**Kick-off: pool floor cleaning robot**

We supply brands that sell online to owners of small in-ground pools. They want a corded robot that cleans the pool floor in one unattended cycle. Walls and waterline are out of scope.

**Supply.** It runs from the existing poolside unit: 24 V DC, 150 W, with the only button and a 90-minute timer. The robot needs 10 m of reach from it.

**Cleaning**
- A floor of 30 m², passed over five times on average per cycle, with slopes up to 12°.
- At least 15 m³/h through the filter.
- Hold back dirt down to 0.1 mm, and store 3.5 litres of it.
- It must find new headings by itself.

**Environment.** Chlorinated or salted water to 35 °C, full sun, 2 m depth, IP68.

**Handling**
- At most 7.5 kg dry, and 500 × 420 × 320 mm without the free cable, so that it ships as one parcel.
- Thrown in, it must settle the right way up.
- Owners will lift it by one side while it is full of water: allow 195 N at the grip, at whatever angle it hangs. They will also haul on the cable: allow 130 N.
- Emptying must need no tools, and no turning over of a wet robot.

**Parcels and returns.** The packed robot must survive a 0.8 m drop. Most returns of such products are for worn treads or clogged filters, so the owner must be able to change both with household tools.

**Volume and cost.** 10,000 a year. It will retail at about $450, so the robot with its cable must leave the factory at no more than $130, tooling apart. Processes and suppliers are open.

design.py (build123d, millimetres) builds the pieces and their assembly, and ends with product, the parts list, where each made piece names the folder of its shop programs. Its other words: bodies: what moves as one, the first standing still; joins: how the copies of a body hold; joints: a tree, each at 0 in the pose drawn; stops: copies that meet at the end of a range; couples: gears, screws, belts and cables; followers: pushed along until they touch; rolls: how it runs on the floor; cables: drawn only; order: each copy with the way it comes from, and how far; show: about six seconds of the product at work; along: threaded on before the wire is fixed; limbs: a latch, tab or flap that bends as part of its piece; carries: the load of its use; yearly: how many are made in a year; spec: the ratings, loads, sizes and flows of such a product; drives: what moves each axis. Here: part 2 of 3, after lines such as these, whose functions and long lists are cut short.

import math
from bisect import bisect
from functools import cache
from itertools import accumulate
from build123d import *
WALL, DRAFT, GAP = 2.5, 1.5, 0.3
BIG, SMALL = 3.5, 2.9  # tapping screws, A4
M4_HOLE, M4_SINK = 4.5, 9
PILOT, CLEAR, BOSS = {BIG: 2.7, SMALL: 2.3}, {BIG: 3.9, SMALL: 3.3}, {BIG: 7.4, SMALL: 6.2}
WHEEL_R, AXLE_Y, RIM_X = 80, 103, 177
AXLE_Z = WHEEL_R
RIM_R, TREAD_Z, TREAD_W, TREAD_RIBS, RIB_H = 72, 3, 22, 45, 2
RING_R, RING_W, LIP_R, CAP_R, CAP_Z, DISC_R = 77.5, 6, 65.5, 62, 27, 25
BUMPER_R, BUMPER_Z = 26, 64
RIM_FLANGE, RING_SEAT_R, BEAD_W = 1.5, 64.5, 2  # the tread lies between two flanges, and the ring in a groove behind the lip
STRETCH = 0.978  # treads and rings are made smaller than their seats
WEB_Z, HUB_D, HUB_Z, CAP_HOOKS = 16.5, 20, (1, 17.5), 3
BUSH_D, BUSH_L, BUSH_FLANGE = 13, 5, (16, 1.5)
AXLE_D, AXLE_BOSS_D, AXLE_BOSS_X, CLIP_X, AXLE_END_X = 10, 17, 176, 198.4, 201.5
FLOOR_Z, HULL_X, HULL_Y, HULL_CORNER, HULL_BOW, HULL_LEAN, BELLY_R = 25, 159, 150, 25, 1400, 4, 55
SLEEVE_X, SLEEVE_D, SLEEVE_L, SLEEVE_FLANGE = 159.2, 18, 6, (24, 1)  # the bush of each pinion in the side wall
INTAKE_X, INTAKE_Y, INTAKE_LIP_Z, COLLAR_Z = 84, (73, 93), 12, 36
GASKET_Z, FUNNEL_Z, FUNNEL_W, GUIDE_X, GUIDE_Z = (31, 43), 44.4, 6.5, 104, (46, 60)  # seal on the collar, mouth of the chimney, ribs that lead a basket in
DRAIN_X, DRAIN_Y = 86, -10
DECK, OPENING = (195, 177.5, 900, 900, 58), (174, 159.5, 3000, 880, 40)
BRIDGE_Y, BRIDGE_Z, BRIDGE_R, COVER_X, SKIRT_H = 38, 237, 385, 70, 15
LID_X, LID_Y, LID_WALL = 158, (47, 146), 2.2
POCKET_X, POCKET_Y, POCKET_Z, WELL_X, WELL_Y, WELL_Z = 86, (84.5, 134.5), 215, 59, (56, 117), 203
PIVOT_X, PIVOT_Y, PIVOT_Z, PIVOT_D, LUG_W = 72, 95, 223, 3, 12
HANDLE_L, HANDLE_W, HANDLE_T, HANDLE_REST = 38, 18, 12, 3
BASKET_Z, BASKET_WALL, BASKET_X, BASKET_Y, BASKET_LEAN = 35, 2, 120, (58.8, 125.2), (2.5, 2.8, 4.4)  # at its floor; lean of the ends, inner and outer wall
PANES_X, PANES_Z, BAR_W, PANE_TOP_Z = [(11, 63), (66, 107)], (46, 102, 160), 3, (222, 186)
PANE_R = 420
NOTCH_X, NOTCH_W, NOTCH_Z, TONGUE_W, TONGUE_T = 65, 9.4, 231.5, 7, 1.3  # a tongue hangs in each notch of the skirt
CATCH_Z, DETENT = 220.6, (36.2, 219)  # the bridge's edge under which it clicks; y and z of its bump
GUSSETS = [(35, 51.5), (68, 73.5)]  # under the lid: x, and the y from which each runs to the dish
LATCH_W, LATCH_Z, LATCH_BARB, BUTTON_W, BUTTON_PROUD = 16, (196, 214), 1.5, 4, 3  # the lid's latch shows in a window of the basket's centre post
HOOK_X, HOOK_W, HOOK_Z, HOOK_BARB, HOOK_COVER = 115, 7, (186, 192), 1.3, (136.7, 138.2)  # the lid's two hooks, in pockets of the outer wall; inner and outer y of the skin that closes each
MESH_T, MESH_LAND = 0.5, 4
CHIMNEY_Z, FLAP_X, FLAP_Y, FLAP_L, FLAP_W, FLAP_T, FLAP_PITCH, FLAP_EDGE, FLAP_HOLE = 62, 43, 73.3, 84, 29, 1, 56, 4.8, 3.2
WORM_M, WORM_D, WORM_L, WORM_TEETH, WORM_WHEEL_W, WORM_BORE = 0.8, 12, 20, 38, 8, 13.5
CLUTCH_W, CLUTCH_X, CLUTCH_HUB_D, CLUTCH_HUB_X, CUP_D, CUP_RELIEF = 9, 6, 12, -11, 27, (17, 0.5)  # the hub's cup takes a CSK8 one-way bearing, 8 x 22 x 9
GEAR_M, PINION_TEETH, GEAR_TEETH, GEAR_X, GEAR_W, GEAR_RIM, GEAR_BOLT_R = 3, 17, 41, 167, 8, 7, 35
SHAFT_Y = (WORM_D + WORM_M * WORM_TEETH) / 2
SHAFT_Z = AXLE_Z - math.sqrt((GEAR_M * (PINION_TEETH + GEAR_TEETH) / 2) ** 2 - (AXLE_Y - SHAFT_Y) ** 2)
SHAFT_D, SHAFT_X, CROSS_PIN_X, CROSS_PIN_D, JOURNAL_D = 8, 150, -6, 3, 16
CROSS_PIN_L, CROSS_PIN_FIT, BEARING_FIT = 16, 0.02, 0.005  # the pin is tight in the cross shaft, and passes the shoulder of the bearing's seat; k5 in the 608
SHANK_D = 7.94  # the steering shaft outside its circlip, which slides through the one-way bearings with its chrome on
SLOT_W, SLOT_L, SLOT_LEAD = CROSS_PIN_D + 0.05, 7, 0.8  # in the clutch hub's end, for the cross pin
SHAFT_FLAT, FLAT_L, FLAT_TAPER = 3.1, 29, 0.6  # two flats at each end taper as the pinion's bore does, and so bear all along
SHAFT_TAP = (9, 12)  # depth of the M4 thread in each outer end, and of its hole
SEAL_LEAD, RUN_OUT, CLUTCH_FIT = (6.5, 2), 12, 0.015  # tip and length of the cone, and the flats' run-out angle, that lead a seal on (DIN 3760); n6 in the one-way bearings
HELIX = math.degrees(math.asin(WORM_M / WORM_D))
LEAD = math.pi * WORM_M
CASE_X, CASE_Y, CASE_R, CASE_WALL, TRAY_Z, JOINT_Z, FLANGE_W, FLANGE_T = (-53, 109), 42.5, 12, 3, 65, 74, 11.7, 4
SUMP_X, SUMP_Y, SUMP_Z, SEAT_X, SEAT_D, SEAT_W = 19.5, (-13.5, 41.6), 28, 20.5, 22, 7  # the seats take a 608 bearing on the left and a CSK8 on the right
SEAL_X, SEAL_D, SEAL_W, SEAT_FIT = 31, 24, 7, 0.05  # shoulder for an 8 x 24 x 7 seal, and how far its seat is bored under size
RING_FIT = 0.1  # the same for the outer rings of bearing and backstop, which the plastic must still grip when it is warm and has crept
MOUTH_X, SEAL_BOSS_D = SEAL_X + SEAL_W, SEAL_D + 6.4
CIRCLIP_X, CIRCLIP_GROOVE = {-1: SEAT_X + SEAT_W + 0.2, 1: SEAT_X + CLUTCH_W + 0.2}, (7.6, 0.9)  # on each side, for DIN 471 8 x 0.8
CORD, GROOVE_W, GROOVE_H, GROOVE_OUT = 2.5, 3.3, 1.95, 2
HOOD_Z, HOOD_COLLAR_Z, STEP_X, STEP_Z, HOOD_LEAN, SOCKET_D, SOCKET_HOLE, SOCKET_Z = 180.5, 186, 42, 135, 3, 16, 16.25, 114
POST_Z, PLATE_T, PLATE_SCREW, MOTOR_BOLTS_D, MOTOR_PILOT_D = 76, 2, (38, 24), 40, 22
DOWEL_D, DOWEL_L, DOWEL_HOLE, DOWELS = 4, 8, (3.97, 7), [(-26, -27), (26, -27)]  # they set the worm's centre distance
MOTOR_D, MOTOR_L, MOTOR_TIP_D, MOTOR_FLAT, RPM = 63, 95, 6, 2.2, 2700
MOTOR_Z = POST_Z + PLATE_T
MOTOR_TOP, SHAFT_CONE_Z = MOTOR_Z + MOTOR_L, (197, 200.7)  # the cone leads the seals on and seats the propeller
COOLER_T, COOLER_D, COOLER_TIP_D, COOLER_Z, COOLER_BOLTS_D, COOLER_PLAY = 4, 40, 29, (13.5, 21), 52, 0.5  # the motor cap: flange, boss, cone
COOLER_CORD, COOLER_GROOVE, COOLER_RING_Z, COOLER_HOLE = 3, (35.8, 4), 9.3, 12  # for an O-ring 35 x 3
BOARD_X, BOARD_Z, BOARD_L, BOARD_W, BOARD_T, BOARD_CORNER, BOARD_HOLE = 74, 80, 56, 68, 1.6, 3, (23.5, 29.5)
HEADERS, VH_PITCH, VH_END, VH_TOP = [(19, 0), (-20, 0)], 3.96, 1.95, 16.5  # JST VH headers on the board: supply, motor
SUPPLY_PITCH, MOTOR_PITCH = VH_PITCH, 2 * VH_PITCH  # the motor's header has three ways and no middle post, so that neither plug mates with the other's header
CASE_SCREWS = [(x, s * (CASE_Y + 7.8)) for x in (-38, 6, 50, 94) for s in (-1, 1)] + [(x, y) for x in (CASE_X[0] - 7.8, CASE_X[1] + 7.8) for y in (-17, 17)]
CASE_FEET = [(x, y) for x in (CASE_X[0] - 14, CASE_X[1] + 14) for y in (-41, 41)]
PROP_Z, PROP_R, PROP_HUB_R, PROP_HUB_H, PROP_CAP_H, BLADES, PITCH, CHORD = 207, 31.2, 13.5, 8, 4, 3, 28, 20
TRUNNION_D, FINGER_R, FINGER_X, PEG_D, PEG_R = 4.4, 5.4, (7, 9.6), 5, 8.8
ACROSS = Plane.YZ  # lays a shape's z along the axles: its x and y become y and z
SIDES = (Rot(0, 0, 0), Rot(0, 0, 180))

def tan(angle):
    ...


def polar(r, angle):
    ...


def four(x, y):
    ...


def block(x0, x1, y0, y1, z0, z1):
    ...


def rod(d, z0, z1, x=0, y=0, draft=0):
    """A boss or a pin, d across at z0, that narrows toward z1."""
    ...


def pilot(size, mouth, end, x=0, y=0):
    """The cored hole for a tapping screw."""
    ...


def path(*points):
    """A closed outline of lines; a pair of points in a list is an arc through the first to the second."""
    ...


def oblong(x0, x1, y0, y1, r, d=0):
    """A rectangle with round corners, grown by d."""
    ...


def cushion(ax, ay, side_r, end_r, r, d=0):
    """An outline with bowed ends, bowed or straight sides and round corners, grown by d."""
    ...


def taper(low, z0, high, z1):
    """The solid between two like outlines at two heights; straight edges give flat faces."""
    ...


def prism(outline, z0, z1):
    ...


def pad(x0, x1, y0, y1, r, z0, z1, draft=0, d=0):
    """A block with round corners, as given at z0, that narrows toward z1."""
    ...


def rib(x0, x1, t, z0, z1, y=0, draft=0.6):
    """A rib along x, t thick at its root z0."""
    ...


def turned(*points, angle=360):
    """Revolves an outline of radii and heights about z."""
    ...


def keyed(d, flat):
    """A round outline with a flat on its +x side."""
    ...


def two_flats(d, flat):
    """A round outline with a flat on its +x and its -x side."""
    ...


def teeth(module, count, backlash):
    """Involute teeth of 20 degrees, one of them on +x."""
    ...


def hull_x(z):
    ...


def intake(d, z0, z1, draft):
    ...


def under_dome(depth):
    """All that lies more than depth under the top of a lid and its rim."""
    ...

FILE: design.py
@cache
def lid_outline(d):
    y0, y1 = LID_Y
    face = Face(path((-LID_X - 1, y0 + 4), [(0, y0), (LID_X + 1, y0 + 4)], [(LID_X - 2, 95), (LID_X - 8, y1 - 9)], [(0, y1), (-LID_X + 8, y1 - 9)], [(-LID_X + 2, 95), (-LID_X - 1, y0 + 4)]))
    face = face.fillet_2d(10, [v for v in face.vertices() if v.Y < 90])
    face = face.fillet_2d(24, [v for v in face.vertices() if v.Y > 120])
    return Wire([Edge.make_three_point_arc(*[arc @ t + (arc @ t - arc.arc_center).normalized() * d for t in (0, 0.5, 1)]) for arc in face.edges()])


def basket_size(z):
    """Half width, inner and outer y of the basket's outside at z."""
    h = z - BASKET_Z
    return BASKET_X + h * tan(BASKET_LEAN[0]), BASKET_Y[0] - h * tan(BASKET_LEAN[1]), BASKET_Y[1] + h * tan(BASKET_LEAN[2])


def basket_body(d):
    plan = lambda z: oblong(-basket_size(z)[0], *basket_size(z), 8, d)
    return taper(plan(BASKET_Z - d), BASKET_Z - d, plan(250), 250)


def basket_rim(d):
    y = BRIDGE_Y + 0.3 - d
    return (Pos(0, 0.35) * taper(cushion(*OPENING, d - 0.5), 185, cushion(*OPENING, d - 1.3), 250)) & (ACROSS * prism(path((y, 180), (180, 180), (180, 255), (y + 0.9, 255)), -190, 190))


def chimney(d):
    """The inlet with its funnel mouth, grown by d."""
    foot, plan = BASKET_Z + (0.5 if d > 0 else -1), lambda out: oblong(-INTAKE_X, INTAKE_X, *INTAKE_Y, 5, out + d)
    funnel = taper(plan(FUNNEL_W + 0.4 * (BASKET_Z - foot)), foot, plan(2.8), FUNNEL_Z + d / 4)
    return pad(-INTAKE_X, INTAKE_X, *INTAKE_Y, 5, foot + 1, CHIMNEY_Z - BASKET_WALL + d, 1, 3.08 + d) + funnel


def make_intake_seal():
    """A channel that grips the collar's edge. The basket's funnel bends its lip in, and the pump's suction presses that shut."""
    foot, top = GASKET_Z
    with BuildPart() as seal:
        add(intake(3.85, foot, top, 0))
        add([intake(-0.95, foot - 1, top, 0), intake(2.85, COLLAR_Z + 1.3, top + 1, 0), intake(2.55, foot - 1, COLLAR_Z, 0) - intake(0.35, foot - 2, top, 0)], mode=Mode.SUBTRACT)
    return seal.part


def flap_screws():
    return [(s * FLAP_X + k * FLAP_PITCH / 2, FLAP_Y) for s in (-1, 1) for k in (-1, 1)]


def pane_z(x):
    """The arched head of the windows in the basket's inner wall."""
    return PANE_TOP_Z[0] - PANE_R + math.sqrt(PANE_R ** 2 - x * x)


def pane_head(grow=0):
    """All that lies under it; behind the tongues it is lower."""
    arch = Plane.XZ * prism(path((-125, 0), (125, 0), (125, pane_z(125) + grow), [(0, pane_z(0) + grow), (-125, pane_z(125) + grow)]), -70, -20)
    return arch - [block(x - 5.5 + grow, x + 5.5 - grow, 0, 80, DETENT[1] - 7 + grow, 240) for x in (-NOTCH_X, NOTCH_X)]


def skirt_notches():
    low, half = DETENT[1] - 6, NOTCH_W / 2
    return [Plane.XZ * prism(path((x - half - 0.3, low), (x + half + 0.3, low), (x + half, NOTCH_Z), (x - half, NOTCH_Z)), -BRIDGE_Y - 3.7, -BRIDGE_Y) for x in (-NOTCH_X, NOTCH_X)]


def tongue(x):
    """Its bump goes in over 25 degrees and holds on 50; the pair lets go at about 18 N."""
    y, (peak, z), root = BRIDGE_Y + 0.8, DETENT, NOTCH_Z + 0.5
    outline = path((y + 0.12, root), (y, z + 0.2 + (y - peak) / tan(50)), (peak, z + 0.2), (peak, z - 0.2), (y, z - 5.5), (y + TONGUE_T - 0.1, z - 5.5), (y + TONGUE_T + 0.1, root))
    return ACROSS * prism(outline, x - TONGUE_W / 2, x + TONGUE_W / 2)


def hook_pockets():
    return [block(x - HOOK_W / 2, x + HOOK_W / 2, 118, HOOK_COVER[0], *HOOK_Z) for x in (-HOOK_X, HOOK_X)]


def hook_covers():
    """They close the pockets on the outside, where slits would let dirt out, and run out in the leaning wall above, so that the mould can leave."""
    low, y = HOOK_Z[0] - 2, HOOK_COVER[1]
    return [leg_strip(x, HOOK_W + 4, [(130, low), (y, low), (y + 0.3, 210), (130, 210)]) for x in (-HOOK_X, HOOK_X)]


def on_wall(which, side=1):
    """Lays a filter panel into a basket's wall, flush with the inside: 0 an end, 1 the inner and 2 the outer wall."""
    lean, at = BASKET_LEAN[which], basket_size(BASKET_Z)[which]
    if which == 0:
        return Pos(side * (at - BASKET_WALL), 0, BASKET_Z) * Rot(0, side * lean, 0) * Location(ACROSS) * Pos(0, -BASKET_Z, -MESH_T * (side < 0))
    way = 1 if which == 2 else -1
    flat = Pos(0, 0, -MESH_T * (way > 0)) if side > 0 else Pos(0, 0, MESH_T * (way < 0)) * Rot(0, 180, 0)
    return Pos(0, at - way * BASKET_WALL, BASKET_Z) * Rot(-way * lean, 0, 0) * Location(Plane.XZ) * Pos(0, -BASKET_Z) * flat


def basket_meshes():
    """The five panels as they lie in the basket's mould."""
    return [on_wall(which, side) * mesh_panel(which) for which, side in ((0, -1), (0, 1), (1, -1), (1, 1), (2, 1))]


def make_basket():
    rows = lambda top: [(z, n - BAR_W) for z, n in zip(PANES_Z, (*PANES_Z[1:], top + BAR_W))]
    columns, meshes = [(s * a, s * b) for a, b in PANES_X for s in (-1, 1)], basket_meshes()
    with BuildPart() as basket:
        # Arched rim with its skirt and the rebate for the lid
        add((basket_rim(0) & under_dome(0)) - under_dome(SKIRT_H))
        add((basket_rim(-BASKET_WALL) & under_dome(LID_WALL)) - (prism(lid_outline(BASKET_WALL + GAP), 180, 250) - under_dome(2 * LID_WALL)), mode=Mode.SUBTRACT)
        add(basket_body(0) & under_dome(1.5 * LID_WALL))
        add(hook_covers())
        add([prism(lid_outline(GAP), 180, 250) - under_dome(LID_WALL + 0.05)], mode=Mode.SUBTRACT)
        add(basket_body(-BASKET_WALL), mode=Mode.SUBTRACT)
        # Windows in all four walls, pockets for the lid's hooks and a window for its latch
        head = pane_head()
        add([block(a, b, 44, 66, z0, z1) & head for a, b in columns for z0, z1 in rows(230)], mode=Mode.SUBTRACT)
        add([block(a, b, 118, 145, z0, z1) for a, b in columns for z0, z1 in rows(PANE_TOP_Z[1])], mode=Mode.SUBTRACT)
        for z0, z1 in rows(PANE_TOP_Z[1]):
            pane = path(*[(basket_size(z)[k] + (12 if k == 1 else -12), z) for k, z in ((1, z0), (2, z0), (2, z1), (1, z1))])
            add([ACROSS * prism(pane, s * 114, s * 135) for s in (-1, 1)], mode=Mode.SUBTRACT)
        add([*hook_pockets(), block(-LATCH_W / 2, LATCH_W / 2, 44, 66, *LATCH_Z)], mode=Mode.SUBTRACT)
        # The frame is moulded onto the filter panels
        add(meshes, mode=Mode.SUBTRACT)
        # Two tongues in the skirt; their bumps click under the bridge
        add(skirt_notches(), mode=Mode.SUBTRACT)
        add([tongue(x) for x in (-NOTCH_X, NOTCH_X)])
        # Inlet chimney, whose top is the seat of two flaps
        add(chimney(BASKET_WALL))
        add(chimney(0), mode=Mode.SUBTRACT)
        add([rod(BOSS[SMALL], CHIMNEY_Z - 1, CHIMNEY_Z - 8, x, y, 1) for x, y in flap_screws()])
        add([pilot(SMALL, CHIMNEY_Z + 1, CHIMNEY_Z - 9, x, y) for x, y in flap_screws()], mode=Mode.SUBTRACT)
        add([pad(x - 38, x + 38, FLAP_Y + 5, FLAP_Y + 20, 3, CHIMNEY_Z - 3, CHIMNEY_Z + 1) for x in (-FLAP_X, FLAP_X)], mode=Mode.SUBTRACT)
    return basket.part


def mesh_outline(which):
    """A filter panel in the flat, from the basket's floor up: 0 for the ends, 1 for each half of the inner wall, and 2 for the outer wall."""
    low, top, half = PANES_Z[0] - MESH_LAND, PANE_TOP_Z[1] + MESH_LAND, PANES_X[-1][1] + 3
    if which == 1:
        post = LATCH_W / 2 + 0.4
        return [(post, low), (half, low), *[(x, pane_z(x) + MESH_LAND + 0.4) for x in (half + (post - half) * k / 4 for k in range(5))]]
    if which == 2:
        return [(-half, low), (half, low), (half, top), (-half, top)]
    return [(basket_size(z)[k] + (8.6 if k == 1 else -8.6), z) for k, z in ((1, low), (2, low), (2, top), (1, top))]


def mesh_panel(which):
    points = mesh_outline(which)
    with BuildPart() as mesh:
        with BuildSketch():
            Polygon(*points, align=None)
        extrude(amount=MESH_T)
    return mesh.part


def make_end_mesh():
    return mesh_panel(0)


def make_inner_mesh():
    return mesh_panel(1)


def make_outer_mesh():
    return mesh_panel(2)


def lid_dish(d):
    """The pocket for the folded handle and the deeper well for the fingers, grown by d."""
    pocket = pad(-POCKET_X + 0.5, POCKET_X - 0.5, POCKET_Y[0] + 0.4, POCKET_Y[1] - 0.4, 12, POCKET_Z - d, 245, -2, d)
    pocket += pad(-POCKET_X + 0.5, POCKET_X - 0.5, POCKET_Y[0] + 0.4, POCKET_Y[0] + 30, 3, POCKET_Z - d, 245, -2, d)
    plan = lambda z: oblong(-WELL_X + (240 - z) * 0.08, WELL_X - (240 - z) * 0.08, WELL_Y[0] + (240 - z) * 0.35, WELL_Y[1] - (215 - z) * 0.3, 9, d)
    well = taper(plan(WELL_Z - d), WELL_Z - d, plan(246), 246)
    return pocket + (well.fillet(5 + d, well.edges().group_by(Axis.Z)[0]) & block(-99, 99, 0, WELL_Y[1] + 6 + d, 0, 300))


def gusset(x, y):
    side = ACROSS * prism(path((y - 2, 244.6), (y + 14, 244.6), (y + 14, 217), (y + 10, 217)), x - 2, x + 2)
    return side & (Pos(x, 0) * Rot(0, 0, 90) * rib(y - 6, y + 16, 1.7, 246, 216))


def leg_strip(x, width, outline):
    """An outline of y and z, as wide as a leg under the lid."""
    half = lambda z: width / 2 + (z - HOOK_Z[1]) * tan(0.6)
    flanks = Plane.XZ * prism(path((x - half(180), 180), (x + half(180), 180), (x + half(241), 241), (x - half(241), 241)), -160, -30)
    return (ACROSS * prism(path(*outline), x - 15, x + 15)) & flanks


def lid_hook(x):
    """A leg that lies along the outer wall, with its barb in the pocket there. It swings clear as the lid tips up about its outer edge."""
    (low, z), lean, barb = HOOK_Z, tan(BASKET_LEAN[2]), HOOK_BARB
    y, tip = basket_size(z)[2] - BASKET_WALL - 0.2, (low - z) * lean
    leg = leg_strip(x, HOOK_W - 0.6, [(y + tip, low), (y + barb, z + barb / lean), (y + barb + 0.12, 220), (y + tip - 1.7, 220), (y + tip - 1.2, low)])
    return leg + leg_strip(x, HOOK_W - 1, [(y - 0.8, z - 0.3), (y + barb, z - 0.3), (y + barb, z - 1), (y - 0.8, z - 2 * barb - 2.6)])


def latch_y(z):
    """The face of the lid's latch, which bears on the inside of the centre post."""
    return basket_size(z)[1] + BASKET_WALL


def lid_latch():
    """A leaf, 2 thick, that covers its window. It is drawn as the post holds it, and moulded 0.5 farther out, so that it stays pressed on. A thumb frees it by pressing the rib 2.3 in, with about 8.5 N; the rib's upper slope then lets it slide up the post."""
    low, z = LATCH_Z
    back, barb, crest = latch_y(low - 2) + 1.3, latch_y(z) - LATCH_BARB, basket_size(z)[1] - BUTTON_PROUD
    leaf = leg_strip(0, LATCH_W + 4, [(latch_y(low - 2), low - 2), (latch_y(z + 2), z + 2), (back - 1.7, z + 4), (back - 1.6, 236), (back - 3.1, 237.6), (back - 3.1, 240), (back + 0.5, 240), (back, low - 2)])
    catch = leg_strip(0, LATCH_W - 2, [(back - 0.8, z - 0.2), (barb, z - 0.3), (barb, z - 1.5), (latch_y(z - 7) + 0.3, z - 7), (back - 0.8, z - 7)])
    side = ACROSS * prism(path((back - 0.8, z - 0.6), (barb + 0.1, z - 0.6), (crest, z - 5), (crest, z - 9), (back - 0.8, low + 0.5)), -BUTTON_W, BUTTON_W)
    button = side & prism(path((-BUTTON_W / 2, back), (BUTTON_W / 2, back), (BUTTON_W / 2 - 0.3, crest - 1), (0.3 - BUTTON_W / 2, crest - 1)), low, z)
    return leaf + catch + button


def make_lid():
    with BuildPart() as lid:
        add((prism(lid_outline(0), 180, 250) & under_dome(0)) - under_dome(LID_WALL))
        add((lid_dish(2) + [gusset(x, y) for out, y in GUSSETS for x in {-out, out}]) & under_dome(LID_WALL / 2))
        add(lid_dish(0), mode=Mode.SUBTRACT)
        add([block(x - LUG_W / 2 - 0.1, x + LUG_W / 2 + 0.1, PIVOT_Y - 3.6, PIVOT_Y + 8.1, POCKET_Z - 3, POCKET_Z + 1) for x in (-PIVOT_X, PIVOT_X)], mode=Mode.SUBTRACT)
        add(Compound([lid_hook(-HOOK_X), lid_hook(HOOK_X), lid_latch()]) & under_dome(LID_WALL / 2))
    return lid.part


def handle_body(wall):
    """The U of a lid handle about its pivot; with a wall, the room in it, which is open below and at the heels."""
    outer, inner, half, heel = PIVOT_X + HANDLE_W / 2, PIVOT_X - HANDLE_W / 2, HANDLE_T / 2, POCKET_Z - PIVOT_Z - wall
    body = pad(-outer, outer, -40, HANDLE_L, 16, -half - wall / 2, half - 0.9 * wall, DRAFT, -wall) - pad(-inner, inner, -60, HANDLE_L - 17, 6, -half - 4, half + 1, -DRAFT, wall - 0.1)
    body = body.solid() & block(-99, 99, heel - 1, 60, -20, 20)
    return body.fillet(3.5 - wall, [e for e in body.edges().group_by(Axis.Z)[-1] if e.center().Y > heel])


def heel_round():
    heel, half = PIVOT_Z - POCKET_Z, HANDLE_T / 2
    return ACROSS * prism(path((-heel, 0), [polar(heel - 0.05, 205), polar(heel - 0.05, 235)], (-heel - 2, -half - 2), (-heel - 2, half + 1), (-heel + 0.08, half + 1)), -90, 90)


def make_lid_handle():
    with BuildPart() as handle:
        add(handle_body(0))
        add(handle_body(2.4), mode=Mode.SUBTRACT)
        # The heels are round below, and square above, where they stop the handle upright
        add(heel_round(), mode=Mode.SUBTRACT)
        add([ACROSS * rod(PIVOT_D - 0.1, x - 11, x + 11) for x in (-PIVOT_X, PIVOT_X)], mode=Mode.SUBTRACT)
    return handle.part


def make_pivot_lug():
    """Comes up through the lid's pocket; drawn with its z along the pivot."""
    under = POCKET_Z - PIVOT_Z - 2

    def outline(d):
        r, back = 3.5 - d, 8 - d
        return path((-r, under - d), (d - 6, under - d), (d - 6, under - 2 + d), (10.5 - d, under - 2 + d), (10.5 - d, under - d), (back, under - d), (back, (r - polar(back, 40)[0]) / polar(1, 40)[1]), polar(r, 40), [polar(r, 110), (-r, 0)])

    with BuildPart() as lug:
        add(taper(outline(0), -LUG_W / 2, outline(LUG_W * tan(0.6)), LUG_W / 2))
        add([rod(PIVOT_D + 0.4, LUG_W / 2 + 0.1, -LUG_W / 2 - 0.1, draft=0.6), pad(-1.5, 6.1, under + 0.3, -3.8, 1, LUG_W / 2 + 1, -LUG_W / 2 + 2, 1)], mode=Mode.SUBTRACT)
    return lug.part


def make_flap():
    with BuildPart() as flap:
        with BuildSketch():
            with Locations((0, FLAP_W / 2 - FLAP_EDGE)):
                RectangleRounded(FLAP_L, FLAP_W, 2)
            with GridLocations(FLAP_PITCH, 0, 2, 1):
                Circle(FLAP_HOLE / 2, mode=Mode.SUBTRACT)
        extrude(amount=FLAP_T)
    return flap.part


def make_flap_bar():
    with BuildPart() as bar:
        with BuildSketch():
            SlotOverall(FLAP_L - 6, 7)
        extrude(amount=WALL, taper=2)
        with GridLocations(FLAP_PITCH, 0, 2, 1):
            Hole(CLEAR[SMALL] / 2)
    return bar.part


# ---- Wheels

def make_wheel():
    web, seat, top, flange = WEB_Z + WALL, TREAD_Z + TREAD_W, TREAD_Z + TREAD_W + RING_W - 0.5, RIM_R + RIM_FLANGE
    gear_z, bore, r, (z0, z1) = GEAR_X + GEAR_W - RIM_X, CAP_R + 0.3, BUSH_D / 2, HUB_Z
    with BuildPart() as wheel:
        with BuildSketch(Plane.XZ):
            Polygon((HUB_D / 2 - 0.3, z0), (HUB_D / 2, WEB_Z), (RING_SEAT_R + 0.1, WEB_Z), (RING_SEAT_R + 0.3, seat - WALL), (RIM_R - 2.7, seat - WALL), (RIM_R - 2.3, 0),
                    (flange, 0), (flange, TREAD_Z - 0.2), (RIM_R, TREAD_Z), (RIM_R, seat - BEAD_W), (flange, seat - BEAD_W + 0.2), (flange, seat - 0.8), (flange - 0.6, seat - 0.3),
                    (RING_SEAT_R, seat), (RING_SEAT_R, top - BEAD_W), (LIP_R, top - BEAD_W + 0.2), (LIP_R - 0.1, top), (LIP_R - 1.2, top), (bore + 0.15, CAP_Z), (bore, web),
                    (BUSH_FLANGE[0] / 2 + 0.2, web), (BUSH_FLANGE[0] / 2 + 0.2, z1), (r, z1), (r, z1 - BUSH_L - 0.2), (r - 0.4, z1 - BUSH_L - 0.6), (r - 0.3, z0 + BUSH_L + 0.5), (r, z0 + BUSH_L + 0.2), (r, z0), align=None)
        revolve(axis=Axis.Z)
        # Ribs, bosses for the gear with a hoop that braces them, and windows for the cap's hooks
        web_rib = rib(HUB_D / 2 - 1, RIM_R - 1.2, 1.8, seat - 1, 7) - rod(2 * RING_SEAT_R - 2, WEB_Z + 1, top)
        add([Rot(0, 0, 30 + 60 * k) * web_rib for k in range(6)])
        add(rod(2 * GEAR_BOLT_R + 1.7, WEB_Z + 1, 5, draft=0.6) - rod(2 * GEAR_BOLT_R - 1.7, WEB_Z + 1, 5, draft=-0.6))
        for k in range(3):
            add(rod(BOSS[BIG] + 0.4, WEB_Z + 1, gear_z, *polar(GEAR_BOLT_R, 120 * k), 0.6))
            add(pilot(BIG, gear_z - 1, WEB_Z, *polar(GEAR_BOLT_R, 120 * k)), mode=Mode.SUBTRACT)
        add([Rot(0, 0, 360 * k / CAP_HOOKS - 7) * turned((bore - 4, WEB_Z - 1), (bore - 0.02, WEB_Z - 1), (bore - 0.02, web + 1), (bore - 4, web + 1), angle=14) for k in range(CAP_HOOKS)], mode=Mode.SUBTRACT)
        add(Rot(0, 0, 52) * turned((bore - 1, CAP_Z - 0.5), (bore + 1, CAP_Z - 0.5), (bore + 1.1, top - BEAD_W), (LIP_R - 1.2, top + 1), (bore - 1, top + 1), angle=14), mode=Mode.SUBTRACT)  # notch to prise the cap off
    return wheel.part


def make_tread():
    step, low = 360 / TREAD_RIBS, WHEEL_R - RIB_H
    outline = [polar(low, -step / 2)]
    for k in range(TREAD_RIBS):
        a = step * k
        outline += [[polar(low + 1.1, a - 0.36 * step), polar(WHEEL_R - 0.05, a - 0.18 * step)], [polar(WHEEL_R, a), polar(WHEEL_R - 0.05, a + 0.18 * step)], [polar(low + 1.1, a + 0.36 * step), polar(low, a + step / 2)]]
    with BuildPart() as tread:
        with BuildSketch(Plane.XY.offset(TREAD_Z)):
            add(Face(path(*outline)))
            Circle(RIM_R * STRETCH, mode=Mode.SUBTRACT)
        extrude(amount=TREAD_W)
        add(rod(2 * (RIM_R + RIM_FLANGE) * STRETCH, TREAD_Z + TREAD_W - BEAD_W, TREAD_Z + TREAD_W), mode=Mode.SUBTRACT)  # rebate for the outer flange
    return tread.part


def make_ring():
    back, bore = TREAD_Z + TREAD_W, RING_SEAT_R * STRETCH
    groove = back + RING_W - 0.5 - BEAD_W
    with BuildPart() as ring:
        with BuildSketch(Plane.XZ) as section:
            Polygon((bore, back), (RING_R, back), (RING_R, back + RING_W), (LIP_R, back + RING_W), (LIP_R - 0.5, groove), (bore, groove), align=None)
            fillet(section.vertices().group_by(Axis.X)[-1].sort_by(Axis.Y)[-1], 2)
        revolve(axis=Axis.Z)
    return ring.part

def cap_outline(bumper, d=0):
    """From the rim inward: the cap's face, or with d its back."""
    face = [(CAP_R - 7, CAP_Z - d), (CAP_R - 10, CAP_Z - 1 - d)]
    if bumper:
        r, z = BUMPER_R - d, BUMPER_Z - d
        return face + [(r, CAP_Z - d), (r - 3, z - 10 + d / 2), (r - 6 + d / 3, z - 4 + d / 4), (r - 12 + d, z - 0.8), (0, z)]
    return face + [(DISC_R + 1, CAP_Z - d), (DISC_R, CAP_Z + 1 - d), (0, CAP_Z + 1.4 - d)]


def cap(bumper):
    web, r = WEB_Z + WALL, CAP_R
    with BuildPart() as part:
        with BuildSketch(Plane.XZ):
            Polygon((r, web), (r - 0.2, CAP_Z - 0.5), (r - 0.7, CAP_Z), *cap_outline(bumper), *cap_outline(bumper, 2)[::-1], (r - 2, CAP_Z - 2), (r - 1.8, web), align=None)
        revolve(axis=Axis.Z)
        # Three fine grooves part the face into segments
        add([Rot(0, 0, 60 + 120 * k) * (Plane.XZ * prism(path((DISC_R + 1.5, CAP_Z - 0.5), (r - 10.5, CAP_Z - 1.5), (r - 10.5, CAP_Z + 0.5), (DISC_R + 1.5, CAP_Z + 0.5)), -0.6, 0.6)) for k in range(3)], mode=Mode.SUBTRACT)
        for k in range(CAP_HOOKS):  # the barbs hold on 45 degrees, and let go when the cap is prised with about 65 N
            turn = Rot(0, 0, 360 * k / CAP_HOOKS)
            add([turn * block(r - 2.6, r + 1, s * 5.5, s * 7, web - 1, CAP_Z - 2.1) for s in (-1, 1)], mode=Mode.SUBTRACT)
            add(turn * Rot(0, 0, -4.5) * turned((r - 1.7, web + 1), (r - 0.1, web + 1), (r, WEB_Z + 0.2), (r + 1, WEB_Z - 0.8), (r + 1, WEB_Z - 1.2), (r - 0.3, WEB_Z - 4), (r - 1.5, WEB_Z - 4), angle=9))
    return part.part


def make_hub_cap():
    return cap(False)


def make_boss_cap():
    return cap(True)


def make_bush():
    r, bore, (d, t) = BUSH_D / 2 + 0.05, AXLE_D / 2 + 0.15, BUSH_FLANGE
    with BuildPart() as bush:
        with BuildSketch(Plane.XZ):
            Polygon((bore + 0.5, -t), (d / 2, -t), (d / 2, 0), (r, 0), (r, BUSH_L - 1), (r - 0.4, BUSH_L), (bore + 0.3, BUSH_L), (bore, BUSH_L - 0.3), (bore, 0.5 - t), align=None)
        revolve(axis=Axis.Z)
    return bush.part


CLIP_GROOVE = (8, 1.05)  # for a DIN 6799 clip of size 8


def axle_end():
    """Radii and x of an axle's outer end."""
    r, (d, width) = AXLE_D / 2, CLIP_GROOVE
    return [(r, CLIP_X), (d / 2, CLIP_X), (d / 2, CLIP_X + width), (r, CLIP_X + width), (r, AXLE_END_X - 0.5), (r - 0.5, AXLE_END_X), (0, AXLE_END_X)]


STUB_X = hull_x(AXLE_Z - 8) - WALL
STUB_HEAD = [(0, STUB_X - 3), (7.5, STUB_X - 3), (8, STUB_X - 2.5), (8, STUB_X), (AXLE_D / 2, STUB_X)]


def make_stub_axle():
    with BuildPart() as axle:
        with BuildSketch(Plane.XZ):
            Polygon(*STUB_HEAD, *axle_end(), align=None)
        revolve(axis=Axis.Z)
    return axle.part


# ---- Gears and shafts

def make_wheel_gear():
    z0, z1, rim = GEAR_X - RIM_X, GEAR_X + GEAR_W - RIM_X, GEAR_M * GEAR_TEETH / 2 - GEAR_RIM
    with BuildPart() as gear:
        with BuildSketch(Plane.XY.offset(z0)):
            add(Face(teeth(GEAR_M, GEAR_TEETH, 0.25)))
            Circle(24, mode=Mode.SUBTRACT)
        extrude(amount=GEAR_W)
        add(rod(2 * rim, z0 - 1, z1 - 3, draft=2), mode=Mode.SUBTRACT)
        # Three sockets take the wheel's bosses
        with Locations(Plane.XY.offset(z1)), PolarLocations(GEAR_BOLT_R, 3):
            Cylinder(5.6, 2.5, align=(Align.CENTER, Align.CENTER, Align.MIN))
            Cone(BOSS[BIG] / 2 + 0.05, BOSS[BIG] / 2 + 0.3, 2.5, align=(Align.CENTER, Align.CENTER, Align.MIN), mode=Mode.SUBTRACT)
            Hole(CLEAR[BIG] / 2)
    return gear.part


def flat_at(x):
    """How far a shaft's flats lie from its axis."""
    return SHAFT_FLAT - (x - SHAFT_X + FLAT_L) * tan(FLAT_TAPER)


def make_pinion():
    start, rim, face = SHAFT_X - FLAT_L + 1, GEAR_M * PINION_TEETH / 2 - GEAR_RIM, GEAR_X + GEAR_W
    collar = SLEEVE_X + SLEEVE_FLANGE[1] + 0.6
    with BuildPart() as pinion:
        with BuildSketch(Plane.XY.offset(GEAR_X)):
            add(Face(teeth(GEAR_M, PINION_TEETH, 0.25)))
        extrude(amount=GEAR_W)
        add(rod(2 * rim, face + 1, GEAR_X + 3, draft=2), mode=Mode.SUBTRACT)
        add([rod(JOURNAL_D + 3, GEAR_X, collar, draft=0.6), rod(JOURNAL_D, collar, start, draft=0.6)])  # the collar keeps the bush in the wall
        add([taper(two_flats(SHAFT_D + 0.6, flat_at(start - 0.1) + 0.05), start - 0.1, two_flats(SHAFT_D + 0.05, flat_at(SHAFT_X) + 0.05), SHAFT_X),
             rod(4.4, SHAFT_X - 1, SHAFT_X + 4), rod(10.4, face, SHAFT_X + 3, draft=1)], mode=Mode.SUBTRACT)
    return pinion.part


# On each side: diameter inside the circlip and outside it, and how far out the shaft begins
SHAFTS = {-1: (SHAFT_D + BEARING_FIT, SHAFT_D + BEARING_FIT, -WORM_WHEEL_W / 2), 1: (SHAFT_D + CLUTCH_FIT, SHANK_D, CLUTCH_X)}


def half_shaft(side):
    """Its z runs outward. The seal meets only a cone and the run-outs of the two flats."""
    (d, shank, start), (groove_d, groove_w), (tip, cone), shoulder, past = SHAFTS[side], CIRCLIP_GROOVE, SEAL_LEAD, SHAFT_X - FLAT_L, SHAFT_X + 1
    flat = Plane.XZ * prism(path((SHAFT_FLAT, shoulder), (flat_at(past), past), (SHAFT_FLAT + 2, past), (SHAFT_FLAT + 2, shoulder - 2 / tan(RUN_OUT))), -d, d)
    with BuildPart() as shaft:
        with BuildSketch(Plane.XZ):
            Polygon((0, start), (d / 2 - 0.5, start), (d / 2, start + 0.5), (d / 2, CIRCLIP_X[side]), (shank / 2, CIRCLIP_X[side] + groove_w), (shank / 2, SHAFT_X - cone), (tip / 2, SHAFT_X), (0, SHAFT_X), align=None)
        revolve(axis=Axis.Z)
        add([turn * flat for turn in SIDES], mode=Mode.SUBTRACT)
        add([rod(4, SHAFT_X, SHAFT_X - SHAFT_TAP[0]), rod(3.3, SHAFT_X, SHAFT_X - SHAFT_TAP[1])], mode=Mode.SUBTRACT)
        add(rod(d + 1, CIRCLIP_X[side], CIRCLIP_X[side] + groove_w) - rod(groove_d, start, SHAFT_X), mode=Mode.SUBTRACT)
        if side < 0:
            with Locations(Plane.XZ * Pos(0, -CROSS_PIN_X)):
                Cylinder((CROSS_PIN_D - CROSS_PIN_FIT) / 2, 2 * d, mode=Mode.SUBTRACT)
    return shaft.part


def make_cross_shaft():
    """The left shaft, whose cross pin lies in the slot of the clutch hub: it drives its wheel both ways."""
    return half_shaft(-1)


def make_steering_shaft():
    """The right shaft: the freewheel in the clutch hub drives it forward, and the backstop in the gear case holds it when the motor reverses."""
    return half_shaft(1)


CLUTCH_BORES = (SHAFT_D + 0.03, SEAT_D - 0.02)  # slides on the cross shaft and lets the steering shaft pass; grips the freewheel


def make_clutch_hub():
    """The worm wheel sits on it on a tolerance ring, between the cup and the ends of the cross pin."""
    half, end, r, (bore, seat) = WORM_WHEEL_W / 2, CLUTCH_X + CLUTCH_W, CLUTCH_HUB_D / 2, [d / 2 for d in CLUTCH_BORES]
    relief, floor = CUP_RELIEF[0] / 2, CLUTCH_X - CUP_RELIEF[1]
    with BuildPart() as hub:
        with BuildSketch(Plane.XZ):
            Polygon((bore + 0.3, CLUTCH_HUB_X), (r - 0.5, CLUTCH_HUB_X), (r, CLUTCH_HUB_X + 0.5), (r, half), (CUP_D / 2, half), (CUP_D / 2, end), (seat + 0.5, end), (seat, end - 0.5),
                    (seat, CLUTCH_X), (relief, CLUTCH_X), (relief, floor), (bore, floor), (bore, CLUTCH_HUB_X + 0.3), align=None)
        revolve(axis=Axis.Z)
        # The open slot takes the cross pin as the shaft slides in
        with BuildSketch(Plane.XZ * Pos(0, CLUTCH_HUB_X)):
            Polygon((0, 0), (SLOT_W / 2 + SLOT_LEAD, 0), (SLOT_W / 2, SLOT_LEAD), (SLOT_W / 2, SLOT_L), (0, SLOT_L), align=None)
            mirror(about=Plane.YZ)
        extrude(amount=CLUTCH_HUB_D, both=True, mode=Mode.SUBTRACT)
    return hub.part


def make_worm_wheel():
    half, bore = WORM_WHEEL_W / 2, WORM_BORE / 2
    twist = math.degrees(WORM_WHEEL_W * tan(HELIX) / (WORM_M * WORM_TEETH / 2))
    with BuildPart() as wheel:
        add(Solid.extrude_linear_with_rotation(Pos(0, 0, -half) * Rot(0, 0, -twist / 2) * Face(teeth(WORM_M, WORM_TEETH, 0.2)), (0, 0, 0), (0, 0, WORM_WHEEL_W), twist))
        add(turned((0, -half), (bore + 0.3, -half), (bore, 0.3 - half), (bore, half - 0.3), (bore + 0.3, half), (0, half)), mode=Mode.SUBTRACT)
    return wheel.part


WORM_TIP, WORM_ROOT, WORM_GAP = WORM_D / 2 + WORM_M, WORM_D / 2 - 1.25 * WORM_M, 0.6  # the gap is the groove's width at its root
WORM_CHAMFER = (4.8, 1.5)  # radius of the end faces, length


def make_worm():
    half, flare = WORM_GAP / 2, (WORM_TIP + 0.3 - WORM_ROOT) * tan(20)
    section = Plane.XZ * Face(path((WORM_ROOT, -half), (WORM_TIP + 0.3, -half - flare), (WORM_TIP + 0.3, half + flare), (WORM_ROOT, half)))
    groove = Solid.sweep(section, Wire([Edge.make_helix(LEAD, LEAD, WORM_D / 2)]), is_frenet=True)
    with BuildPart() as worm:
        with BuildSketch(Plane.XZ):
            r, z, (end, run) = MOTOR_TIP_D / 2, WORM_L / 2, WORM_CHAMFER
            Polygon((r, -z), (end, -z), (WORM_TIP, run - z), (WORM_TIP, z - run), (end, z), (r + 0.3, z), (r, z - 0.3), align=None)
        revolve(axis=Axis.Z)
        for k in range(-5, 5):
            add(Pos(0, 0, k * LEAD) * groove, mode=Mode.SUBTRACT)
    return worm.part


# ---- Sealed motor unit

def case_pad(z0, z1, d, draft=0):
    return pad(*CASE_X, -CASE_Y, CASE_Y, CASE_R, z0, z1, draft, d)


def sump(d):
    return pad(-SUMP_X, SUMP_X, *SUMP_Y, 6, TRAY_Z + (1 if d == 0 else CASE_WALL + 1), SUMP_Z - d, DRAFT, d)


def board_screws():
    return [(BOARD_X + x, y) for x, y in four(*BOARD_HOLE)]


def bearing_boss(side):
    """A boss for a bearing and its seal, slung from the tray by three walls."""
    r, top = SEAL_BOSS_D / 2, TRAY_Z + 1
    sling = ACROSS * prism(path((SHAFT_Y - r - 0.3, top), (SHAFT_Y - r, SHAFT_Z), [(SHAFT_Y, SHAFT_Z - r), (SHAFT_Y + r, SHAFT_Z)], (SHAFT_Y + r + 0.3, top)), side * (SUMP_X - 2), side * (MOUTH_X + 1))
    return sling & pad(-MOUTH_X - 0.2, MOUTH_X + 0.2, -10, 50, 1, top + 1, SUMP_Z, 0.6)


def boss_pocket(side):
    x0, x1 = sorted((side * (SUMP_X + 0.2), side * (MOUTH_X - 4.2)))
    return pad(x0, x1, SHAFT_Y - 12.4, SHAFT_Y + 12.4, 1.5, TRAY_Z + CASE_WALL + 1, SHAFT_Z, 1) - ACROSS * rod(SEAL_BOSS_D - 1, -50, 50, SHAFT_Y, SHAFT_Z)


def bearing_seat(bored):
    """The bore for a bearing and, outside it, a wider one with a shoulder for the seal. They are cored narrow, with draft, and then bored."""
    def step(d, fit, floor, mouth):
        r, bore = (d - SEAT_FIT) / 2, (d - fit) / 2
        low, high = (bore, bore) if bored else (r - 0.35, r - 0.2)
        return [(low, floor), (high, mouth - 0.4 - r + high), (r + 0.4, mouth)]

    return turned((0, SEAT_X - 5.5), (8.9, SEAT_X - 5.5), (9, SEAT_X), *step(SEAT_D, RING_FIT, SEAT_X, SEAL_X), *step(SEAL_D, SEAT_FIT, SEAL_X, MOUTH_X), (SEAL_D / 2 + 1, MOUTH_X + 0.6), (0, MOUTH_X + 0.6))


def make_gear_case(bored=True):
    under, floor = JOINT_Z - FLANGE_T, TRAY_Z + CASE_WALL
    with BuildPart() as case:
        add([case_pad(JOINT_Z, under, FLANGE_W, 2), case_pad(under + 1, TRAY_Z, 0, 2), case_pad(JOINT_Z - 1, JOINT_Z + 3, -1.2, 3), sump(0)])
        add([rod(13, JOINT_Z, under, x, y, 2) for x, y in CASE_FEET])
        add([rod(BOSS[BIG], under + 1, JOINT_Z - 11, x, y, 1) for x, y in CASE_SCREWS])
        add([bearing_boss(s) for s in (-1, 1)])
        add([case_pad(JOINT_Z + 4, floor, 0.2 - CASE_WALL, 1), sump(-CASE_WALL), boss_pocket(-1), boss_pocket(1)], mode=Mode.SUBTRACT)
        add(case_pad(JOINT_Z - GROOVE_H, JOINT_Z + 0.01, GROOVE_OUT + GROOVE_W / 2) - case_pad(under, JOINT_Z + 1, GROOVE_OUT - GROOVE_W / 2), mode=Mode.SUBTRACT)
        for size, places, top in ((BIG, four(*PLATE_SCREW), POST_Z), (SMALL, board_screws(), BOARD_Z)):
            add([rod(BOSS[size] + 0.4, floor - 1, top, x, y, 1) for x, y in places])
            add([pilot(size, top + 1, floor - 0.5, x, y) for x, y in places], mode=Mode.SUBTRACT)
        add([rod(DOWEL_D + 4.6, floor - 1, POST_Z, x, y, 1) for x, y in DOWELS])
        add([rod(DOWEL_HOLE[0] if bored else DOWEL_D - 1, POST_Z + 1, POST_Z - DOWEL_HOLE[1], x, y, 0 if bored else 1) for x, y in DOWELS], mode=Mode.SUBTRACT)
        add([pilot(BIG, JOINT_Z + 1, TRAY_Z - 5, x, y) for x, y in CASE_SCREWS] + [rod(CLEAR[BIG], under - 1, JOINT_Z + 1, x, y) for x, y in CASE_FEET], mode=Mode.SUBTRACT)
        add([Pos(0, SHAFT_Y, SHAFT_Z) * Rot(0, a, 0) * bearing_seat(bored) for a in (-90, 90)], mode=Mode.SUBTRACT)
    return case.part


def hood_body(d):
    z0 = JOINT_Z + (1 if d == 0 else -1)
    grow = 2.2 + d - (z0 - JOINT_Z) * tan(HOOD_LEAN)
    body = case_pad(z0, HOOD_Z + d, grow, HOOD_LEAN).solid()
    body -= Plane.XZ * prism(path((STEP_X + d + 2.5, STEP_Z + d), (150, STEP_Z + d), (150, 200), (STEP_X + d - 1, 200)), -60, 60)
    return body.fillet(5 + d, body.edges().group_by(Axis.Z)[-1])


def socket_place():
    """On the outside of the hood's end wall; its z points out."""
    return Pos(CASE_X[1] + 2.2 - (SOCKET_Z - JOINT_Z) * tan(HOOD_LEAN), 0, SOCKET_Z) * Rot(0, 90 - HOOD_LEAN, 0)


def collar_bore(bored):
    """It slides over the motor cap's O-ring, and so centres the hood on the motor."""
    r, roof = (COOLER_D + COOLER_PLAY) / 2, HOOD_Z - CASE_WALL
    low, high = (r, r) if bored else (r - 0.2, r - 0.35)
    return turned((0, roof - 1), (r + 1.4, roof - 1), (low, roof + 1.5 + (r - low) * 1.8), (high, HOOD_COLLAR_Z + 1), (0, HOOD_COLLAR_Z + 1))


def make_motor_hood(bored=True):
    with BuildPart() as hood:
        add([case_pad(JOINT_Z, JOINT_Z + FLANGE_T, FLANGE_W, 2), hood_body(0), rod(COOLER_D + 6.8, HOOD_Z - 2, HOOD_COLLAR_Z, draft=1)])
        # Ribs stiffen the flange between the screws
        for x in (-16, 28, 72):
            add([Pos(x, 0) * Rot(0, 0, a) * (rib(CASE_Y - 0.5, CASE_Y + 11, 2.2, JOINT_Z + 2, JOINT_Z + 18) & (Plane.XZ * prism(path((CASE_Y - 1, JOINT_Z), (CASE_Y + 14, JOINT_Z + 1), (CASE_Y - 1, JOINT_Z + 19)), -3, 3))) for a in (90, -90)])
        add(hood_body(-CASE_WALL), mode=Mode.SUBTRACT)
        add([collar_bore(bored), *[rod(CLEAR[BIG], JOINT_Z - 1, JOINT_Z + 5, x, y) for x, y in CASE_SCREWS]], mode=Mode.SUBTRACT)
        if bored:
            add(socket_place() * rod(SOCKET_HOLE, 1, -CASE_WALL - 1), mode=Mode.SUBTRACT)
    return hood.part


PLATE_SIZE = (-48, 44, 66, 8)  # from x, to x, width, corners


def motor_bolts(d=MOTOR_BOLTS_D):
    return [polar(d / 2, 45 + 90 * k) for k in range(4)]


COOLER_SEAT_D, COOLER_RECESS = SEAL_D - SEAT_FIT, (MOTOR_PILOT_D + 0.04, PLATE_T + 0.3)  # for the seals and for the motor's pilot


def make_motor_cap():
    """It lies on the motor's end shield, centred by its pilot, carries two shaft seals with grease between them, and stands out of the hood into the water under the propeller."""
    r, root, seal, recess, deep, (knee, top) = COOLER_D / 2, COOLER_GROOVE[0] / 2, COOLER_SEAT_D / 2, COOLER_RECESS[0] / 2, COOLER_RECESS[1], COOLER_Z
    z0, z1, floor = COOLER_RING_Z - COOLER_GROOVE[1] / 2, COOLER_RING_Z + COOLER_GROOVE[1] / 2, top - 2 * SEAL_W
    with BuildPart() as part:
        with BuildSketch(Plane.XZ):
            Polygon((recess + 0.3, 0), (MOTOR_D / 2, 0), (MOTOR_D / 2, COOLER_T), (r, COOLER_T), (r, z0), (root, z0), (root, z1), (r, z1), (r, knee), (COOLER_TIP_D / 2, top), (seal + 0.5, top), (seal, top - 1),
                    (seal, floor), (COOLER_HOLE / 2, floor), (COOLER_HOLE / 2, deep), (recess, deep), (recess, 0.3), align=None)
        revolve(axis=Axis.Z)
        with Locations(*[(x, y, COOLER_T) for x, y in motor_bolts(COOLER_BOLTS_D)]):
            CounterSinkHole(M4_HOLE / 2, M4_SINK / 2, counter_sink_angle=90)
    return part.part


def plate_holes():
    return [(MOTOR_PILOT_D + 0.1, 0, 0), *[(M4_HOLE, x, y) for x, y in motor_bolts()], *[(CLEAR[BIG], x, y) for x, y in four(*PLATE_SCREW)], *[(DOWEL_D + 0.05, x, y) for x, y in DOWELS]]


def make_motor_plate():
    x0, x1, width, corner = PLATE_SIZE
    with BuildPart() as plate:
        with BuildSketch():
            with Locations(((x0 + x1) / 2, 0)):
                RectangleRounded(x1 - x0, width, corner)
            for d, x, y in plate_holes():
                with Locations((x, y)):
                    Circle(d / 2, mode=Mode.SUBTRACT)
        extrude(amount=PLATE_T)
    return plate.part


def make_control_board():
    with BuildPart() as board:
        with BuildSketch():
            RectangleRounded(BOARD_L, BOARD_W, BOARD_CORNER)
            with Locations(*four(*BOARD_HOLE)):
                Circle(1.6, mode=Mode.SUBTRACT)
            for at, pitch in zip(HEADERS, (SUPPLY_PITCH, MOTOR_PITCH)):
                with Locations(at), GridLocations(0, pitch, 1, 2):
                    Circle(0.85, mode=Mode.SUBTRACT)
        extrude(amount=BOARD_T)
    return board.part


# ---- Propeller; its blades swing over when the motor reverses, so that it always pumps upward

def trunnion_seats():
    return [Rot(0, 0, 360 * k / BLADES) * (ACROSS * rod(TRUNNION_D + 0.3, FINGER_X[0] - 0.3, PROP_HUB_R + 1)) for k in range(BLADES)]


def make_propeller_hub():
    low, high = [z - PROP_Z for z in SHAFT_CONE_Z]
    with BuildPart() as hub:
        add(rod(2 * PROP_HUB_R, 0, -PROP_HUB_H, draft=2))
        add([prism(keyed(MOTOR_TIP_D + 0.06, MOTOR_FLAT + 0.03), -PROP_HUB_H - 1, 1), turned((0, low), (SHAFT_D / 2 + 0.03, low), (MOTOR_TIP_D / 2 + 0.03, high), (0, high))], mode=Mode.SUBTRACT)
        add(trunnion_seats(), mode=Mode.SUBTRACT)
        for k in range(BLADES):
            turn = Rot(0, 0, 360 * k / BLADES)
            add(turn * (ACROSS * rod(2 * FINGER_R + 0.4, FINGER_X[0] - 0.3, FINGER_X[1] + 0.2)), mode=Mode.SUBTRACT)
            add(turn * rod(PEG_D, 1, -PROP_HUB_H + 2, *polar(PEG_R, 60), 1), mode=Mode.SUBTRACT)
    return hub.part


def make_propeller_cap():
    with BuildPart() as part:
        with BuildSketch(Plane.XZ):
            Polygon((1.7, 0), (PROP_HUB_R, 0), (PROP_HUB_R - 0.1, PROP_CAP_H - 0.8), (PROP_HUB_R - 1, PROP_CAP_H), (1.7, PROP_CAP_H), align=None)
        revolve(axis=Axis.Z)
        add(trunnion_seats(), mode=Mode.SUBTRACT)
        add([rod(PEG_D - 0.15, 0, -2.5, *polar(PEG_R, 60 + 360 * k / BLADES), 3) for k in range(BLADES)])  # pegs clock it on the hub
    return part.part


def make_blade():
    """x runs outward along its trunnion and y along its chord. The finger at its root stops it against the cap."""
    root, nose = PROP_HUB_R + 0.3, -1.6
    tip = lambda y: (math.sqrt(PROP_R ** 2 - polar(y, PITCH)[0] ** 2) - 0.15, y)
    with BuildPart() as blade:
        add(prism(path((root, nose), tip(nose), [tip(CHORD / 2), tip(CHORD)], [(root + 5, CHORD - 2), (root, CHORD - 7)]), -2, 2))
        add(ACROSS * prism(path((nose, 0.5), [(0.5, 1.4), (3, 1.5)], (CHORD + 1, 0.45), (CHORD + 1, -0.45), (3, -1.5), [(0.5, -1.4), (nose, -0.5)]), root - 1, PROP_R + 1), mode=Mode.INTERSECT)
        add([ACROSS * rod(TRUNNION_D, FINGER_X[0], root + 1), ACROSS * rod(TRUNNION_D, root + 1, root + 11, draft=6)])
        add(ACROSS * prism(path((0, 0), polar(FINGER_R, 180 - PITCH), [(-FINGER_R, 0), polar(FINGER_R, 180 + PITCH)]), *FINGER_X))
    return blade.part


# ---- Bought parts

def make_tapping_screw(d, length):
    head, high = 1.89 * d, 0.83 * d
    with BuildPart() as screw:
        add(turned((0, -length), (0.1 * d, -length), (d / 2, 0.8 * d - length), (d / 2, 0), (head / 2, 0), (head / 2, 0.58 * high), [(0.44 * head, 0.84 * high), (0.34 * head, high)], (0, high)))
        add([Rot(0, 0, a) * block(-0.45 * d, 0.45 * d, -0.11 * d, 0.11 * d, 0.46 * high, high) for a in (0, 90)], mode=Mode.SUBTRACT)
    return screw.part


def make_pan_screw(d, length):  # ISO 7045
    head, high = {3: (5.6, 2.4), 4: (8, 3.1)}[d]
    with BuildPart() as screw:
        add(turned((0, -length), (0.39 * d, -length), (d / 2, 0.12 * d - length), (d / 2, 0), (head / 2, 0), (head / 2, 0.45 * high), [(0.43 * head, 0.78 * high), (0.3 * head, high)], (0, high)))
        add([Rot(0, 0, a) * block(-0.45 * d, 0.45 * d, -0.11 * d, 0.11 * d, 0.4 * high, high) for a in (0, 90)], mode=Mode.SUBTRACT)
    return screw.part


def make_sunk_screw(d, length):  # ISO 10642
    with BuildPart() as screw:
        add(turned((0, -length), (0.39 * d, -length), (d / 2, 0.12 * d - length), (d / 2, -0.62 * d), (1.12 * d, 0), (0, 0)))
        with BuildSketch():
            RegularPolygon(0.31 * d, 6, major_radius=False)
        extrude(amount=-0.4 * d, mode=Mode.SUBTRACT)
    return screw.part


def make_pinion_bush():
    (d, t), bore = SLEEVE_FLANGE, JOURNAL_D / 2 + 0.06
    with BuildPart() as bush:
        add(turned((bore, t - SLEEVE_L), (SLEEVE_D / 2 - 0.3, t - SLEEVE_L), (SLEEVE_D / 2 + 0.04, t - SLEEVE_L + 0.6), (SLEEVE_D / 2 + 0.04, 0), (d / 2, 0), (d / 2, t), (bore + 0.4, t), (bore, t - 0.4)))
    return bush.part


def make_cap_seal():
    """An O-ring as it lies in the motor cap's groove."""
    with BuildPart() as seal:
        Torus((COOLER_GROOVE[0] + COOLER_D + COOLER_PLAY) / 4, COOLER_CORD / 2)
    return seal.part


def make_annulus(bore, outside, thick):
    """Washers and the rings of ball bearings."""
    with BuildPart() as ring:
        with BuildSketch():
            Circle(outside / 2)
            Circle(bore / 2, mode=Mode.SUBTRACT)
        extrude(amount=thick)
    return ring.part


def make_clip():  # DIN 6799, size 8
    with BuildPart() as clip:
        with BuildSketch():
            Circle(8)
            Circle(4, mode=Mode.SUBTRACT)
            with Locations((6, 0)):
                Rectangle(12, 6.5, mode=Mode.SUBTRACT)
        extrude(amount=1)
    return clip.part


def make_circlip():  # DIN 471, 8 x 0.8
    r = CIRCLIP_GROOVE[0] / 2
    with BuildPart() as clip:
        with BuildSketch():
            with Locations((-0.3, 0)):
                Circle(r + 1.2)
            with Locations((r + 1.2, 0)):
                RectangleRounded(3.6, 5.6, 1)
                Rectangle(6, 0.8, mode=Mode.SUBTRACT)
                with GridLocations(0, 3.2, 1, 2):
                    Circle(0.6, mode=Mode.SUBTRACT)
            Circle(r, mode=Mode.SUBTRACT)
        extrude(amount=0.8)
    return clip.part


def make_dowel(d, length):  # ISO 2338 and ISO 8740
    with BuildPart() as pin:
        Cylinder(d / 2, length, align=(Align.CENTER, Align.CENTER, Align.MIN))
        chamfer(pin.edges().filter_by(GeomType.CIRCLE), 0.3)
    return pin.part


def make_lip_seal():
    r, lip = SEAL_D / 2 + 0.1, SHAFT_D / 2 - 0.15
    with BuildPart() as seal:
        add(turned((r, 0), (r, SEAL_W - 0.5), (r - 0.5, SEAL_W), (r - 2.6, SEAL_W), (r - 2.6, 2), (6.5, 2), (6.2, 6), (4.8, 6), (lip, 4.8), (4.8, 2.5), (lip, 0.8), (4.6, 0)))
    return seal.part


def make_case_seal():
    """An O-ring as it lies in the gear case's groove."""
    run = Pos(0, 0, JOINT_Z - GROOVE_H + CORD / 2) * oblong(*CASE_X, -CASE_Y, CASE_Y, CASE_R, GROOVE_OUT)
    with BuildPart() as seal:
        add(Solid.sweep(Face(Wire.make_circle(CORD / 2, Plane(run @ 0, z_dir=run % 0))), run))
    return seal.part


ARMATURE_R = 19
TERMINAL = (MOTOR_D / 2 + 4, 5, 32)  # the motor's two terminals: x, y to each side, height


def make_motor_stator():
    r, (x, y, z), bore = MOTOR_D / 2, TERMINAL, SHAFT_D / 2 + 0.05
    with BuildPart() as stator:
        add(turned((bore, -PLATE_T), (MOTOR_PILOT_D / 2, -PLATE_T), (MOTOR_PILOT_D / 2, 0), (r, 0), (r, 12), (r - 0.5, 12), (r - 0.5, MOTOR_L - 14), (r, MOTOR_L - 14), (r, MOTOR_L - 0.5), (r - 0.5, MOTOR_L),
                   (MOTOR_PILOT_D / 2, MOTOR_L), (MOTOR_PILOT_D / 2, MOTOR_L + PLATE_T), (bore, MOTOR_L + PLATE_T), (bore, MOTOR_L - 10), (ARMATURE_R + 0.6, MOTOR_L - 10), (ARMATURE_R + 0.6, 11), (bore, 11)))
        add([block(r - 2, x, s * y - 2.4, s * y + 2.4, z - 2, z + 2) for s in (-1, 1)])
        add([rod(4, 0, 9, *at) for at in motor_bolts()] + [rod(4, MOTOR_L, MOTOR_L - 9, *at) for at in motor_bolts(COOLER_BOLTS_D)], mode=Mode.SUBTRACT)
    return stator.part


def make_motor_rotor():
    r, tip = SHAFT_D / 2, MOTOR_TIP_D / 2
    low, worm, cone, seat, top = [z - MOTOR_Z for z in (SHAFT_Z - WORM_L / 2, SHAFT_Z + WORM_L / 2, *SHAFT_CONE_Z, PROP_Z - 0.5)]
    with BuildPart() as rotor:
        add(turned((0, low), (tip - 0.4, low), (tip + 0.008, low + 0.4), (tip + 0.008, worm), (r, worm), (r, 11.2), (10, 11.2), (10, 28), (ARMATURE_R, 30), (ARMATURE_R, MOTOR_L - 18), (6, MOTOR_L - 12), (6, MOTOR_L - 10.2), (r, MOTOR_L - 10.2), (r, cone), (tip, seat), (tip, top), (0, top)))
        add([block(MOTOR_FLAT, r, -r, r, seat, top + 1), rod(3, top, top - 9)], mode=Mode.SUBTRACT)
    return rotor.part


def make_cable_socket():
    with BuildPart() as socket:
        add(turned((0, -13), (SOCKET_D / 2, -13), (SOCKET_D / 2, 0), (11.5, 0), (11.5, 3), (9, 3), (9, 13), (6, 13), (6, 3), (0, 3)))
        add([rod(2.5, -13, -18, 0, y) for y in (-3.5, 3.5)])
    return socket.part


def make_socket_nut():
    with BuildPart() as nut:
        with BuildSketch():
            RegularPolygon(11, 6, major_radius=False)
            Circle(SOCKET_D / 2, mode=Mode.SUBTRACT)
        extrude(amount=5)
    return nut.part


PLUG_KNEE, PLUG_L, PLUG_TURN = 29, 28, -45  # height of its elbow, length of its outlet


def make_cable_plug():
    """Its outlet points along x."""
    with BuildPart() as plug:
        add(turned((0, 3.5), (5.95, 3.5), (5.95, 13), (9, 13), (9, 4), (12.5, 4), (12.5, 19), (10, 20), (10, PLUG_KNEE + 7), (8, PLUG_KNEE + 9.2), (0, PLUG_KNEE + 9.2)))
        add([rod(2, 5, 22, *polar(13, 30 * k)) for k in range(12)], mode=Mode.SUBTRACT)
        add(Pos(0, 0, PLUG_KNEE) * Rot(0, 90, 0) * turned((0, 0), (9, 0), (9, PLUG_L - 4), (7.5, PLUG_L), (0, PLUG_L)))
    return plug.part


def make_header(pitch):
    half, latch = pitch / 2 + VH_END, pitch / 2 + 1
    with BuildPart() as header:
        add([block(-4.2, 4.2, -half, half, 0, 3.2), block(3.2, 4.2, -latch, latch, 3, 9.4)])
        add([block(-0.57, 0.57, y - 0.57, y + 0.57, -3.7, 10.9) for y in (-pitch / 2, pitch / 2)])
    return header.part


def make_lead_plug(pitch):
    half = pitch / 2 + VH_END
    with BuildPart() as plug:
        add(block(-4.2, 3.1, -half, half, 3.2, VH_TOP))
        add([block(-0.55, 0.55, y - 0.55, y + 0.55, 3, 11.2) for y in (-pitch / 2, pitch / 2)], mode=Mode.SUBTRACT)
    return plug.part


def make_desiccant():
    with BuildPart() as sachet:
        Box(11, 34, 48, align=(Align.CENTER, Align.CENTER, Align.MIN))
        fillet(sachet.edges(), 3)
    return sachet.part


# ---- Places

OUT = {1: Location(ACROSS), -1: Rot(0, 180, 0) * Location(ACROSS)}  # z points out to that side
DOWN = Rot(180, 0, 0)
MESH_LINE = math.degrees(math.atan2(AXLE_Z - SHAFT_Z, AXLE_Y - SHAFT_Y))
GEAR_SPIN = 180 + MESH_LINE + MESH_LINE * PINION_TEETH / GEAR_TEETH - 17.5 * 360 / GEAR_TEETH
WHEELS = {"front left": (-1, -AXLE_Y, 25), "rear left": (-1, AXLE_Y, GEAR_SPIN), "rear right": (1, AXLE_Y, GEAR_SPIN), "front right": (1, -AXLE_Y, 0)}  # side, y, angle
AXLES = [Pos(0, y, AXLE_Z) * OUT[side] for side, y, _ in WHEELS.values()]
HUBS = [Pos(side * RIM_X, y, AXLE_Z) * Rot(spin, 0, 0) * OUT[side] for side, y, spin in WHEELS.values()]
SHAFT = {side: Pos(0, SHAFT_Y, SHAFT_Z) * OUT[side] for side in (1, -1)}
PIVOT = Pos(0, PIVOT_Y, PIVOT_Z)
FLAPS = [turn * Pos(x, FLAP_Y, CHIMNEY_Z) for turn in SIDES for x in (-FLAP_X, FLAP_X)] + [Pos(x, DRAIN_Y, FLOOR_Z) * Rot(0, 180, 0) for x in (-DRAIN_X, DRAIN_X)]
